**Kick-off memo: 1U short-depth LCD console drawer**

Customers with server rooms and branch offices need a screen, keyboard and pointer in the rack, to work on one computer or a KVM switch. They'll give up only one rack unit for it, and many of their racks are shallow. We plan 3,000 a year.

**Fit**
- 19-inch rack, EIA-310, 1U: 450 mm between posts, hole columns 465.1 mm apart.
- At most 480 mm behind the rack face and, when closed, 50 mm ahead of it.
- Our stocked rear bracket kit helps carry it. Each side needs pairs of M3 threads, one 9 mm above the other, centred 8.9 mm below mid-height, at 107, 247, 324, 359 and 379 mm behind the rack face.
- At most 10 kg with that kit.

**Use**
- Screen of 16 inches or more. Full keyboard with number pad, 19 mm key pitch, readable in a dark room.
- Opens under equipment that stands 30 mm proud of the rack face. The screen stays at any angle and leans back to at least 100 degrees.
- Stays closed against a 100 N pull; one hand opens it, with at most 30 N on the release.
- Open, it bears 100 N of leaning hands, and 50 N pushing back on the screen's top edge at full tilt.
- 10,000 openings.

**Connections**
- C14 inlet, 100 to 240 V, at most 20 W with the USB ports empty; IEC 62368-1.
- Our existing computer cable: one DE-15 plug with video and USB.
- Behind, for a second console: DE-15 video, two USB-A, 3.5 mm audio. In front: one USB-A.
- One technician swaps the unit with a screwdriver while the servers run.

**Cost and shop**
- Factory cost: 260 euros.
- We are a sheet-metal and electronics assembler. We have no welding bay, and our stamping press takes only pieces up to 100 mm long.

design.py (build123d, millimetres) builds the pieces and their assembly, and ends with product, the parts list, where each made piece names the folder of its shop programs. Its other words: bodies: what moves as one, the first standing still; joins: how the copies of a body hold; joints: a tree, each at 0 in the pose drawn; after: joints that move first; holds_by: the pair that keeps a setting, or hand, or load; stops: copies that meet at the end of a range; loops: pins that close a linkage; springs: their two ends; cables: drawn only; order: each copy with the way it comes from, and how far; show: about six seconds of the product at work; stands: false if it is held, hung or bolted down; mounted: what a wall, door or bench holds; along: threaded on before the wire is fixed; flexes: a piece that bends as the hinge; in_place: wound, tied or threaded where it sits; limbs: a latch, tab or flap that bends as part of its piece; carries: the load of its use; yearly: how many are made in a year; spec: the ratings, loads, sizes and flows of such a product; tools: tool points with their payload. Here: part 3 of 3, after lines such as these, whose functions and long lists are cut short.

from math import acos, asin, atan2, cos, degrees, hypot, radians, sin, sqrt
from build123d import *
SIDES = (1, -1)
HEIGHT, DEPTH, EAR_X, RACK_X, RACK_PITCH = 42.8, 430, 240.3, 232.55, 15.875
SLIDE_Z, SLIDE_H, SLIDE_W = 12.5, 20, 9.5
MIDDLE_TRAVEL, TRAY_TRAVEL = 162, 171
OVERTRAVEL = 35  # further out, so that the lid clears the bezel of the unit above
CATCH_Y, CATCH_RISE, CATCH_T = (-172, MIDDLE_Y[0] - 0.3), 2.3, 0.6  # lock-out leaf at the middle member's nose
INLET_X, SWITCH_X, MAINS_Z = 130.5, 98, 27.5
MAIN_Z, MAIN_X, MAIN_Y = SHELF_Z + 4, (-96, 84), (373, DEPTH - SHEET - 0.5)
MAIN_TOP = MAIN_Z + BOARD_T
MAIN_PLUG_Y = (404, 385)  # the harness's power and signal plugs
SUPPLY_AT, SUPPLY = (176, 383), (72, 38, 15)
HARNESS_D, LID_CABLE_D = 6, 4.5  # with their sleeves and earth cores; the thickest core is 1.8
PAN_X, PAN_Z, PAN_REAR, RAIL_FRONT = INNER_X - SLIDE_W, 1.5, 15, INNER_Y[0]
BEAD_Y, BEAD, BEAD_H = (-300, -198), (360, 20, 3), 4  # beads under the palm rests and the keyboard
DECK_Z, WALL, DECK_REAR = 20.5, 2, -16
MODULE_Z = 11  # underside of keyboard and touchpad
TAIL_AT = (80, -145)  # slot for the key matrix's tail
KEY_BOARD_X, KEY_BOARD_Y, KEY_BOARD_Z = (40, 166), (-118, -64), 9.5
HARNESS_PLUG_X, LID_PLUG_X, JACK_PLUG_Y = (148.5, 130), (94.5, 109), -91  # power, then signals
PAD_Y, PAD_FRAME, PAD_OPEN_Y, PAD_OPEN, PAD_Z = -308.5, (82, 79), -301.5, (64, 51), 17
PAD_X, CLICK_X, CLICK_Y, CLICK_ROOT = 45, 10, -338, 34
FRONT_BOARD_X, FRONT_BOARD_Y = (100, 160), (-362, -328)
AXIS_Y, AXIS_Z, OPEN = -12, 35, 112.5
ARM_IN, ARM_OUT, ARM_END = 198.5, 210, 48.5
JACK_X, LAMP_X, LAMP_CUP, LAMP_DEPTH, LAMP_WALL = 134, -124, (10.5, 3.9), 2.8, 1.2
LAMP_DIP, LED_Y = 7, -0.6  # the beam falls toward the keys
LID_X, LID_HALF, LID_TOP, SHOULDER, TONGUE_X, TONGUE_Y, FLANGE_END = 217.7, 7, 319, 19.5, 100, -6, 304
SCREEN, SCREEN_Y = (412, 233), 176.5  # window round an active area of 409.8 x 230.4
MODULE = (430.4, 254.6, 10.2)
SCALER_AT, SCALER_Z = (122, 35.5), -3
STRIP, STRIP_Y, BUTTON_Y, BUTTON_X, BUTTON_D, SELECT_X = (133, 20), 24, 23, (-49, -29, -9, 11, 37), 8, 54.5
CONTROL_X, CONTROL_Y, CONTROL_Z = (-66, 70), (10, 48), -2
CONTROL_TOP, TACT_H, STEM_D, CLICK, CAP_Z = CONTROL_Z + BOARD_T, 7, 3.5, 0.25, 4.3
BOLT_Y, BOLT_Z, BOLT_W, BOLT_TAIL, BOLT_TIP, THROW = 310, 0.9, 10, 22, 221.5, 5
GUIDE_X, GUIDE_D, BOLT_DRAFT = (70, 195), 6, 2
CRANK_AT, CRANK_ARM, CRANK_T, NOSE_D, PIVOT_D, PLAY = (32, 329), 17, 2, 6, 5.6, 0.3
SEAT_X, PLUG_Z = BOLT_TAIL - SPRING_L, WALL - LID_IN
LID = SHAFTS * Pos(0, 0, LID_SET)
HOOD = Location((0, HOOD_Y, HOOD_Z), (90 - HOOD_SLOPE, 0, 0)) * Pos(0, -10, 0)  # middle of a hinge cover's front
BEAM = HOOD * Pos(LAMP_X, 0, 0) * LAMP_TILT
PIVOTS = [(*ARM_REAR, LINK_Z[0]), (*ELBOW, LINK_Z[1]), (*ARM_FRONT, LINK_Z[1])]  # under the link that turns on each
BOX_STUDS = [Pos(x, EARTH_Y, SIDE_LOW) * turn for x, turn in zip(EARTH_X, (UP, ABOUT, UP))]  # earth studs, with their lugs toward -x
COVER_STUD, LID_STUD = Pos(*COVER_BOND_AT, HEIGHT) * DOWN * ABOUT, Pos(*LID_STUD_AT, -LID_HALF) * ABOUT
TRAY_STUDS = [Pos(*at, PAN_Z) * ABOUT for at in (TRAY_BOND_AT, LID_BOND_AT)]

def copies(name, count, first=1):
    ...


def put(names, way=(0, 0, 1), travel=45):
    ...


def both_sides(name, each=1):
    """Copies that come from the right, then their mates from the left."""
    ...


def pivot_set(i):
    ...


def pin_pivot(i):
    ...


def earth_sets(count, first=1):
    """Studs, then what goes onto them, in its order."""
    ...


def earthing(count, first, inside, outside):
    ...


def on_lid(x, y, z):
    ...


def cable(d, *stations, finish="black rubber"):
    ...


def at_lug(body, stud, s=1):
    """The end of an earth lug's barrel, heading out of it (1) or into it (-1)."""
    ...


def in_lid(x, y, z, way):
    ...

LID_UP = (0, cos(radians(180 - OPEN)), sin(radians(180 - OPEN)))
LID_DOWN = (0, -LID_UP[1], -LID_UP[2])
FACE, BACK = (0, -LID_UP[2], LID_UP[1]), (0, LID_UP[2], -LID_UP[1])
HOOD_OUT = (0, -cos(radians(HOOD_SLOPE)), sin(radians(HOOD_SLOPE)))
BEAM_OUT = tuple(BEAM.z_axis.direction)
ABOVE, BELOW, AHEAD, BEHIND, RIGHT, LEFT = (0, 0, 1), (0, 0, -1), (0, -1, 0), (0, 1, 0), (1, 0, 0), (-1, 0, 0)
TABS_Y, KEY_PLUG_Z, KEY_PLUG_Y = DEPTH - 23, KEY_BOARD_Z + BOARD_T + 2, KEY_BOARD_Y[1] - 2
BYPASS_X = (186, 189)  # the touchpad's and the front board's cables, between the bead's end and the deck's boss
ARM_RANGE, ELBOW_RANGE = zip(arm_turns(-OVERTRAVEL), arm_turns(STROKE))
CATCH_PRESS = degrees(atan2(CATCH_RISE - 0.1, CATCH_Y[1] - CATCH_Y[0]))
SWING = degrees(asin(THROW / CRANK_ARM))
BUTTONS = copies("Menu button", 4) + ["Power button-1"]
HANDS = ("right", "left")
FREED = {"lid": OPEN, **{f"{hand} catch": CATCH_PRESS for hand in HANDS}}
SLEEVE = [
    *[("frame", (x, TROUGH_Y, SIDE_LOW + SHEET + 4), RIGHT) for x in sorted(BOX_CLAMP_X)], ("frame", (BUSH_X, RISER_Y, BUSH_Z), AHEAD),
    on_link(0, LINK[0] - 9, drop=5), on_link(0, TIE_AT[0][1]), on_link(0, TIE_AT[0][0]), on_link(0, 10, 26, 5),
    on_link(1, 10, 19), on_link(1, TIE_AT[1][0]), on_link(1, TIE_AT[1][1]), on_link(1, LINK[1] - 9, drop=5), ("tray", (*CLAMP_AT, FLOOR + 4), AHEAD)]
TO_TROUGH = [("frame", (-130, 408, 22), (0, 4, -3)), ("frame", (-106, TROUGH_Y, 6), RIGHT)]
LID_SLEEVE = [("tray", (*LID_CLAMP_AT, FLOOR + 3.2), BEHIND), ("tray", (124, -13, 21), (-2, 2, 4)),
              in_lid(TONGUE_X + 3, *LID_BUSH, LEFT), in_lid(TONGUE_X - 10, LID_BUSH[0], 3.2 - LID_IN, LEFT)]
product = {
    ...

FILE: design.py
    "bodies": {
        "frame": ["Box pan-1"],
        **{f"{hand} rail": [f"Slide middle-{i}"] for i, hand in enumerate(HANDS, 1)},
        **{f"{hand} catch": [f"Slide catch-{i}"] for i, hand in enumerate(HANDS, 1)},
        "tray": ["Tray pan-1", "Deck-1", "Keyboard-1", "Touchpad frame-1", "Touchpad-1", "Keyboard controller-1", "Front board-1", "USB socket-3",
                 "Indicator window-1", *[f"{hand.title()} hinge {part}-1" for hand in HANDS for part in ("bracket", "barrel", "cover")], "Service jack-1",
                 "Lamp housing-1", "Keyboard lamp-1", *pivot_set(3), *sum(earth_sets(2, 5), []), "Harness clamp-3", "Lid cable clamp-1",
                 *copies("Clamp stud", 2, 3), *copies("Clamp nut", 2, 3), *copies("Tray nut", 8), *copies("Slide inner", 2), *copies("Tray screw", 6),
                 *copies("Deck screw", 10), *copies("Keyboard screw", 8), *copies("Module screw", 4), *copies("Controller screw", 4), *copies("Front screw", 3),
                 *copies("Light pipe", 4), *copies("Bumper", 2), *copies("Foot screw", 6), *copies("Hinge screw", 4), *copies("Hinge pin", 4),
                 *copies("Hood post", 2), *copies("Post screw", 2), *copies("Hood screw", 4)],
        "lid": ["Lid back-1", "Bezel-1", "LCD module-1", "Right hinge shaft-1", "Left hinge shaft-1", *copies("Hinge arm", 2), "Scaler-1", "Control board-1",
                "Firmware switch-1", "Overlay-1", "Lid grommet-1", *sum(earth_sets(1, 7), []), "Clamp stud-5", "Lid cable clamp-2", "Clamp nut-5",
                "Handle-1", "Handle plate-1", *copies("Back screw", 4), *copies("Bezel screw", 4), *copies("Guide screw", 2), *copies("LCD pad", 4), *copies("Scaler standoff", 2),
                *copies("Control standoff", 4), *copies("Lid board screw", 6), *copies("Tact switch", 5), *copies("Handle screw", 4),
                *copies("Plate screw", 4), *copies("Crank washer", 2), *copies("Crank screw", 2), *copies("Bolt spring", 2)],
        "rear link": ["Rear link-1", *copies("Cable tie", 2), *pivot_set(2)],
        "front link": ["Front link-1", *copies("Cable tie", 2, 3)],
        "release": ["Release-1"],
        **{f"{hand} crank": [f"Crank-{i}"] for i, hand in enumerate(HANDS, 1)},
        **{f"{hand} bolt": [f"Lock bolt-{i}"] for i, hand in enumerate(HANDS, 1)},
        **{f"button {i}": [name, f"Tact stem-{i}"] for i, name in enumerate(BUTTONS, 1)},
    },
    "joins": [  # In sheet, "press" is self-clinching: the sheet flows into a groove of the shank, before the powder coat
        *[[name, "Right side-1" if i < 10 else "Left side-1", "press"] for i, name in enumerate(copies("Bracket standoff", 20))],
        *[[name, "Box pan-1", "press"] for name in copies("Box standoff", 10) + copies("Box nut", 4) + copies("Earth stud", 3) + copies("Clamp stud", 2) + ["Bonding nut-1", "Pivot nut-1"]],
        *[[name, "Tray pan-1", "press"] for name in copies("Tray nut", 8) + copies("Earth stud", 2, 5) + copies("Clamp stud", 2, 3) + ["Pivot nut-3"]],
        *[[name, "Lid back-1", "press"] for name in copies("Scaler standoff", 2) + copies("Control standoff", 4) + ["Earth stud-7", "Clamp stud-5"]],
        ["Earth stud-4", "Box cover-1", "press"], ["Pivot nut-2", "Rear link-1", "press"],
        *[[f"{hand.title()} hinge shaft-1", f"Hinge arm-{i}", "press"] for i, hand in enumerate(HANDS, 1)],
        *[[name, f"{HANDS[i // 2].title()} hinge {part}-1", "press"] for i, name in enumerate(copies("Hinge pin", 4)) for part in ("barrel", "bracket")],
        *[[name, f"Tact stem-{i}", "press"] for i, name in enumerate(BUTTONS, 1)],
        *[[name, "Deck-1", "press"] for name in copies("Light pipe", 4)],
        ["Mains inlet-1", "Box pan-1", "snap"], ["Mains switch-1", "Box pan-1", "snap"], ["Service jack-1", "Right hinge cover-1", "snap"],
        *[[name, "Main board-1", "solder"] for name in copies("USB socket", 2) + copies("Audio socket", 2) + ["Video socket-1", "Computer socket-1"]],
        ["USB socket-3", "Front board-1", "solder"],
        *[[name, "Control board-1", "solder"] for name in copies("Tact switch", 5) + ["Firmware switch-1"]],
        *[[name, "Deck-1", "glue"] for name in copies("Bumper", 2) + ["Indicator window-1"]],
        *[[name, "Lid back-1" if i < 2 else "Bezel-1", "glue"] for i, name in enumerate(copies("LCD pad", 4))],
        ["Overlay-1", "Bezel-1", "glue"], ["Insulator-1", "Box pan-1", "glue"],
        ["Lamp housing-1", "Left hinge cover-1", "glue"], ["Keyboard lamp-1", "Lamp housing-1", "glue"],
        *[[name, "Rear link-1" if i < 2 else "Front link-1", "tie"] for i, name in enumerate(copies("Cable tie", 4))],
    ],
    "joints": [
        {"name": "right rail", "type": "slide", "on": "frame", "moves": "right rail", "at": (PAN_X, 0, SLIDE_Z), "axis": BEHIND, "range": [-OVERTRAVEL, MIDDLE_TRAVEL],
         "after": {**FREED, "release": THROW, "drawer": TRAY_TRAVEL, "left rail": TRAY_TRAVEL}},
        {"name": "drawer", "type": "slide", "on": "right rail", "moves": "tray", "at": (PAN_X, 0, SLIDE_Z), "axis": BEHIND, "range": [0, TRAY_TRAVEL], "after": FREED},
        {"name": "left rail", "type": "slide", "on": "tray", "moves": "left rail", "at": (-PAN_X, 0, SLIDE_Z), "axis": AHEAD, "range": [0, TRAY_TRAVEL],
         "after": {**FREED, "drawer": TRAY_TRAVEL}},
        *[{"name": f"{hand} catch", "type": "hinge", "on": "tray", "moves": f"{hand} catch", "at": (s * (PAN_X + 1), CATCH_Y[0], SLIDE_Z), "axis": (0, 0, s),
           "range": [0, CATCH_PRESS], "flexes": f"Slide catch-{i}"} for i, (hand, s) in enumerate(zip(HANDS, SIDES), 1)],
        {"name": "lid", "type": "hinge", "on": "tray", "moves": "lid", "at": (ARM_IN, AXIS_Y, AXIS_Z), "axis": (1, 0, 0), "range": [0, OPEN],  # shut, it lies on the bumpers
         "holds_by": ["Right hinge barrel-1", "Right hinge shaft-1"]},
        {"name": "arm", "type": "hinge", "on": "frame", "moves": "rear link", "at": PIVOTS[0], "axis": BELOW, "range": ARM_RANGE},
        {"name": "elbow", "type": "hinge", "on": "rear link", "moves": "front link", "at": PIVOTS[1], "axis": ABOVE, "range": ELBOW_RANGE},
        {"name": "release", "type": "slide", "on": "lid", "moves": "release", "at": on_lid(0, CRANK_AT[1], BOLT_Z), "axis": LID_DOWN, "range": [0, THROW],
         "holds_by": "hand"},  # the bolts' springs return it
        *[{"name": f"{hand} crank", "type": "hinge", "on": "lid", "moves": f"{hand} crank", "at": on_lid(s * CRANK_AT[0], CRANK_AT[1], BOLT_Z),
           "axis": BACK if s > 0 else FACE, "range": [0, SWING]} for hand, s in zip(HANDS, SIDES)],
        *[{"name": f"{hand} bolt", "type": "slide", "on": "lid", "moves": f"{hand} bolt", "at": on_lid(s * GUIDE_X[0], BOLT_Y, BOLT_Z),
           "axis": (-s, 0, 0), "range": [0, THROW]} for hand, s in zip(HANDS, SIDES)],
        *[{"name": f"button {i}", "type": "slide", "on": "lid", "moves": f"button {i}", "at": on_lid(x, BUTTON_Y, LID_HALF), "axis": BACK, "range": [0, CLICK]}
          for i, x in enumerate(BUTTON_X, 1)],
    ],
    "limbs": [{"name": f"{hand} click", "of": "Touchpad frame-1", "at": (s * CLICK_ROOT, CLICK_Y, DECK_Z), "axis": (0, -s, 0), "range": [0, 1.2],
               "box": [(min(0, s * CLICK_ROOT), PAD_Y - PAD_FRAME[1] / 2, PAD_Z), (max(0, s * CLICK_ROOT), PAD_OPEN_Y - PAD_OPEN[1] / 2 + 1, DECK_Z + 1)]}
              for hand, s in zip(HANDS, SIDES)],
    "stops": [{"joint": "lid", "at": 0, "between": ["Right hinge shaft-1", "Right hinge barrel-1"]},
              {"joint": "release", "at": THROW, "between": ["Release-1", "Handle-1"]}],
    "loops": [
        {"between": ["front link", "tray"], "at": PIVOTS[2], "axis": ABOVE},
        *[{"between": ["release", f"{hand} crank"], "type": "slot", "along": (1, 0, 0), "axis": FACE,
           "at": on_lid(s * (CRANK_AT[0] + CRANK_ARM), CRANK_AT[1], BOLT_Z)} for hand, s in zip(HANDS, SIDES)],
        *[{"between": [f"{hand} bolt", f"{hand} crank"], "type": "slot", "along": LID_UP, "axis": FACE,
           "at": on_lid(s * CRANK_AT[0], CRANK_AT[1] - CRANK_ARM, BOLT_Z)} for hand, s in zip(HANDS, SIDES)],
    ],
    "springs": [{"copy": f"Bolt spring-{i}", "from": ["lid", on_lid(s * SEAT_X, BOLT_Y, BOLT_Z)],
                 "to": [f"{hand} bolt", on_lid(s * BOLT_TAIL, BOLT_Y, BOLT_Z)]} for i, (hand, s) in enumerate(zip(HANDS, SIDES), 1)],
    "cables": [
        # mains: live through the switch, neutral, earth; then 12 V to the main board
        cable(2, ("frame", (INLET_X - 7, TABS_Y, MAINS_Z + 2), AHEAD), ("frame", (SWITCH_X, DEPTH - 16, MAINS_Z - 3.5), BEHIND), finish="brown plastic"),
        cable(2, ("frame", (SWITCH_X, DEPTH - 16, MAINS_Z + 3.5), AHEAD), ("frame", (125, 392, 34), RIGHT), ("frame", (SUPPLY_AT[0] - 26, 391, 34), RIGHT), finish="brown plastic"),
        cable(2, ("frame", (INLET_X + 7, TABS_Y, MAINS_Z + 2), AHEAD), ("frame", (SUPPLY_AT[0] - 26, 396, 32), RIGHT), finish="blue plastic"),
        cable(2, ("frame", (INLET_X, TABS_Y, MAINS_Z - 2), BELOW), ("frame", (INLET_X, 409, 13), BELOW), at_lug("frame", BOX_STUDS[0], -1), finish="green plastic"),
        *[cable(1.6, ("frame", (SUPPLY_AT[0] - 34, y, 28), LEFT), ("frame", (95, y, 34), LEFT), ("frame", (x, 379, MAIN_TOP + 7), BELOW), finish=colour)
          for x, y, colour in [(67, 382, "red plastic"), (64.5, 385, "black plastic")]],
        # the harness, along the arm to the keyboard controller: signals, and the power cores within its sleeve
        cable(HARNESS_D, ("frame", (MAIN_X[0] + 2, MAIN_PLUG_Y[1], MAIN_TOP + 2.5), LEFT), *TO_TROUGH, *SLEEVE, ("tray", (158, -32, 11), (-2, -1, 0)),
              ("tray", (HARNESS_PLUG_X[1], KEY_PLUG_Y, KEY_PLUG_Z), AHEAD)),
        cable(3, ("frame", (MAIN_X[0] + 2, MAIN_PLUG_Y[0], MAIN_TOP + 2.5), LEFT), ("frame", (-120, 414, 16), (0, 1, -1)), TO_TROUGH[1], *SLEEVE, ("tray", (HARNESS_PLUG_X[0], KEY_PLUG_Y, KEY_PLUG_Z), AHEAD)),
        # earth bonds of the cover, and of tray and lid within the sleeves
        cable(1.8, at_lug("frame", BOX_STUDS[2]), ("frame", (-205, 412, 24), ABOVE), ("frame", (-160, 405, 34), RIGHT), at_lug("frame", COVER_STUD, -1), finish="green plastic"),
        cable(1.8, at_lug("frame", BOX_STUDS[1]), *SLEEVE, at_lug("tray", TRAY_STUDS[0], -1), finish="green plastic"),
        cable(1.8, at_lug("tray", TRAY_STUDS[1]), *LID_SLEEVE, at_lug("lid", LID * LID_STUD, -1), finish="green plastic"),
        # video and power into the lid, then to the panel and the buttons
        *[cable(d, ("tray", (x, KEY_PLUG_Y, KEY_PLUG_Z), BEHIND), *LID_SLEEVE, in_lid(75, 18, 2.5, BEHIND), in_lid(SCALER_AT[0] - 30, SCALER_AT[1] - 7, 1, RIGHT))
          for d, x in zip((2.4, LID_CABLE_D), LID_PLUG_X)],
        cable(2, in_lid(75, 18, 2.5, BEHIND), in_lid(CONTROL_X[1] - 2, 38, CONTROL_TOP + 2, LEFT)),
        *[cable(2, in_lid(SCALER_AT[0] + 20 * s, SCALER_AT[1] + 11, 1, BEHIND), in_lid(SCALER_AT[0] + 20 * s, SCREEN_Y - MODULE[1] / 2, 1, BEHIND)) for s in SIDES],
        *[cable(1.2, in_lid(SCALER_AT[0] - 31, SCALER_AT[1] + 8 - s, 1, LEFT), in_lid(60, 46 - s, 2.5, LEFT), in_lid(48 + 3 * s, 41, 2.5, AHEAD)) for s in SIDES],

        # key matrix; touchpad and front board, both round the end of the bead; service jack and lamp
        cable(1, ("tray", (TAIL_AT[0], KEY_BOARD_Y[0] + 1, KEY_PLUG_Z - 1), AHEAD), ("tray", (TAIL_AT[0], -134, 7.5), AHEAD), ("tray", (*TAIL_AT, MODULE_Z), ABOVE), finish="white plastic"),
        cable(2, ("tray", (75, KEY_PLUG_Y, KEY_PLUG_Z), BEHIND), ("tray", (77, -56, 9), BELOW), ("tray", (81, -66, 5.5), (1, -1, 0)), ("tray", (150, -132, 5.5), (2, -1, 0)),
              *[("tray", (BYPASS_X[0], y, 6), AHEAD) for y in (-170, -225)], ("tray", (150, -258, 5.5), (-2, -1, 0)), ("tray", (40, -274, 5.5), LEFT),
              ("tray", (20, PAD_Y + 28, MODULE_Z), ABOVE)),
        cable(3, ("tray", (146, KEY_BOARD_Y[0] + 2, KEY_PLUG_Z), AHEAD), ("tray", (170, -133, 6), (2, -1, 0)), *[("tray", (BYPASS_X[1], y, 6), AHEAD) for y in (-160, -255)],
              ("tray", (165, -279, 11), LEFT), ("tray", (128, BEAD_Y[0], 11), AHEAD), ("tray", (128, FRONT_BOARD_Y[1] - 2, 10), AHEAD)),
        cable(2, ("tray", (KEY_BOARD_X[1] - 2, JACK_PLUG_Y, KEY_PLUG_Z), RIGHT), ("tray", (175, -60, 15), BEHIND), ("tray", (134, -19, 17), (-1, 1, 1)),
              ("tray", tuple((HOOD * Pos(JACK_X, 0, -14)).position), ABOVE)),
        *[cable(1, ("tray", (58 + s * 0.6, KEY_PLUG_Y, KEY_PLUG_Z), BEHIND), ("tray", (0, -50 + s, 8), LEFT), ("tray", (-110, -52 + s, 8), LEFT), ("tray", (-125 + s, -18, 14), ABOVE),
                ("tray", tuple((BEAM * Pos(s * 1.2, LED_Y, -LAMP_DEPTH - 4.5)).position), ABOVE)) for s in SIDES],
    ],
    "order": [
        put("Box pan-1"), put(copies("Box standoff", 10) + copies("Clamp stud", 2), BELOW), put("Bonding nut-1", AHEAD, 8), put("Pivot nut-1"),
        put(copies("Box nut", 2), BELOW, 8), put("Box nut-3", LEFT, 8), put("Box nut-4", RIGHT, 8), *earthing(3, 1, ABOVE, BELOW),
        put(copies("Harness clamp", 2)), put(copies("Clamp nut", 2)), put("Box grommet-1", AHEAD, 8), put("Mains inlet-1, Mains switch-1", BEHIND),
        {"group": "arm", "steps": [put("Rear link-1"), put("Pivot nut-2"), put("Arm washer-2", BELOW), put("Front link-1", BELOW), *pin_pivot(2)]},
        put("Arm washer-1", BELOW), put("@arm", BELOW), *pin_pivot(1),
        put("Insulator-1"), put("Power supply-1"),
        {"group": "main board", "steps": [put("Main board-1"), put(copies("USB socket", 2) + copies("Audio socket", 2) + ["Video socket-1", "Computer socket-1"])]},
        {"put": ["@main board"], "path": [(0, -11.6, 0), (-2, 0, 0), (0, 0, 45)]}, put(copies("Board screw", 10)), put(copies("Jack post", 4), BEHIND),
        {"group": "box cover", "steps": [put("Box cover-1"), *earthing(1, 4, BELOW, ABOVE)]},
        {"put": ["@box cover"], "path": [(0, -4.5, 0), (0, 0, 50)]}, put(copies("Cover screw", 2)),
        *[step for i, (hand, s) in enumerate(zip(HANDS, SIDES)) for step in (
            {"group": f"{hand} side", "steps": [put(f"{hand.title()} side-1"), put(copies("Bracket standoff", 10, 1 + 10 * i), (-s, 0, 0)),
                                                put(f"Strike-{i + 1}", (-s, 0, 0)), put(f"Strike screw-{i + 1}", (s, 0, 0))]},
            put(f"@{hand} side", (s, 0, 0)))],
        *both_sides("Box screw"), put(copies("Rear screw", 2), BEHIND), put(copies("Cover screw", 2, 3)),
        *[put([f"Slide {member}-{i}" for member in ("outer", "middle", "inner", "catch")], AHEAD, 360) for i in (1, 2)],
        *both_sides("Slide screw", 3),
        {"group": "deck", "steps": [
            put("Deck-1"), put(copies("Light pipe", 4) + ["Keyboard-1"]), put("Touchpad frame-1", BELOW), put("Touchpad-1, Keyboard controller-1", BELOW),
            put(copies("Keyboard screw", 8) + copies("Module screw", 4) + copies("Controller screw", 4), BELOW),
            {"group": "front board", "steps": [put("Front board-1"), put("USB socket-3", BELOW)]},
            {"put": ["@front board"], "path": [(0, 3, 0), (0, 0, -30)]}, put(copies("Front screw", 3), BELOW), put(copies("Bumper", 2) + ["Indicator window-1"])]},
        {"group": "right cover", "steps": [put("Right hinge cover-1"), put("Service jack-1", HOOD_OUT), put("Hood post-1", BELOW), put("Hood screw-1")]},
        {"group": "left cover", "steps": [put("Left hinge cover-1"), put("Lamp housing-1", BEAM_OUT), put("Keyboard lamp-1", [-v for v in BEAM_OUT], 8),
                                          put("Hood post-2", BELOW), put("Hood screw-4")]},
        *[{"group": f"{hand} hinge", "steps": [put(f"{hand.title()} hinge bracket-1"), put(f"{hand.title()} hinge barrel-1, {hand.title()} hinge shaft-1", (-s, 0, 0)),
                                               *[put(copies(name, 2, 2 * i - 1), (-s, 0, 0)) for name in ("Hinge pin", "Hinge screw")], put(f"Hinge arm-{i}", (s, 0, 0))]}
          for i, (hand, s) in enumerate(zip(HANDS, SIDES), 1)],
        {"group": "lid", "steps": [
            put("Lid back-1", FACE), put(copies("Scaler standoff", 2) + copies("Control standoff", 4) + ["Clamp stud-5"], BACK), *earthing(1, 7, FACE, BACK),
            put("Lid cable clamp-2", FACE), put("Clamp nut-5", FACE), put(copies("LCD pad", 2), FACE), put("LCD module-1, Scaler-1", FACE),
            {"group": "control board", "steps": [put("Control board-1", FACE), put("Firmware switch-1", FACE),
                                                 *[put(f"Tact switch-{i}, Tact stem-{i}", FACE) for i in range(1, 6)], put(BUTTONS, FACE)]},
            put("@control board", FACE), put(copies("Lid board screw", 6), FACE),
            put("Handle-1", FACE), put(copies("Handle screw", 4), BACK), put("Release-1", FACE),
            *[step for i, (hand, s) in enumerate(zip(HANDS, SIDES), 1) for step in (
                {"group": f"{hand} bolt", "steps": [put(f"Lock bolt-{i}", FACE), put(f"Bolt spring-{i}", (-s, 0, 0))]},
                {"put": [f"@{hand} bolt"], "path": [(-s * THROW, 0, 0), [45 * v for v in FACE]]})],  # laid in against its spring, it shoots out through its window
            put(copies("Crank", 2), FACE), put(copies("Crank washer", 2), FACE), put(copies("Crank screw", 2), FACE),
            {"group": "bezel", "steps": [put("Bezel-1", FACE), put("Lid grommet-1", BACK, 12), put(copies("LCD pad", 2, 3), BACK)]},
            put("@bezel", FACE), put(copies("Bezel screw", 2, 2), RIGHT), put(copies("Guide screw", 2), LEFT),
            put("Handle plate-1, Overlay-1", FACE), put(copies("Plate screw", 4), FACE)]},
        {"group": "tray", "steps": [  # the outer hood screws are driven with the hinges shut
            put("Tray pan-1"), put(copies("Tray nut", 3), LEFT, 8), put(copies("Tray nut", 3, 4), RIGHT, 8), put(copies("Tray nut", 2, 7), BELOW, 8), put("Pivot nut-3"),
            *earthing(2, 5, ABOVE, BELOW), put(copies("Clamp stud", 2, 3), BELOW),
            *[{"put": [f"@{hand} hinge"], "path": [(-s * 12, 0, 0), (0, 0, 60)]} for hand, s in zip(HANDS, SIDES)], put(copies("Foot screw", 3), BELOW),
            put("Harness clamp-3, Lid cable clamp-1"), put(copies("Clamp nut", 2, 3)),
            *[{"put": [f"@{hand} cover"], "path": [(0, -1.5, 0), [60 * v for v in LID_UP]]} for hand in HANDS],
            put(copies("Post screw", 2), BELOW), put(copies("Hood screw", 2, 2), travel=8),
            # The left hinge lies loose in its slots, pushed inward, until the lid is screwed to both arms; its foot is tightened last
            put("@lid", LID_UP, 70), put("Bezel screw-1", RIGHT), put("Bezel screw-4", LEFT), put(copies("Back screw", 4), BACK, 10), put(copies("Foot screw", 3, 4), BELOW),
            {"put": ["@deck"], "path": [(0, -17.5, 0), (0, 0, 45)]}, put(copies("Deck screw", 10), BELOW)]},
        put("@tray", AHEAD, 360), *both_sides("Tray screw", 3), {"put": ["Arm washer-3"], "path": [(20, 0, 0), (0, 0, -30)]}, *pin_pivot(3),
        {"put": copies("Cable tie", 4), "in_place": "tied"},
    ],
    "show": [
        {"move": {"button 5": CLICK}, "seconds": 0.2}, {"move": {"button 5": 0}, "seconds": 0.2}, {"light": True, "seconds": 0.6},
        {"move": FREED, "seconds": 1.1}, {"move": {"release": THROW}, "seconds": 0.2},
        {"move": {"right rail": MIDDLE_TRAVEL, "drawer": TRAY_TRAVEL, "left rail": TRAY_TRAVEL}, "seconds": 1.1}, {"move": {"release": 0}, "seconds": 0.3},
        {"move": {"release": THROW}, "seconds": 0.3}, {"move": {"right rail": -OVERTRAVEL, "drawer": 0, "left rail": 0}, "seconds": 1.1},
        {"move": {"release": 0, **{name: 0 for name in FREED}}, "seconds": 1.2}, {"move": {"right rail": 0, "drawer": 0}, "seconds": 0.3},
    ],
    "carries": [{"on": ["Deck-1"], "newtons": 100}, {"on": ["Keyboard-1"], "newtons": 100}],

    "spec": {
             "volts": 230, "watts": 14, "grams": 9070, "size": [480.6, None, None],
             "mates": [["Right side-1", "rack 19 1U"], ["Mains inlet-1", "C14"]],
             "swap": {"pull": AHEAD, "grip": "Handle-1", "release": "release", "tools": True},
             "work": [{"drive": "release", "by": "hand", "out": "right bolt", "travel": THROW}]},
}
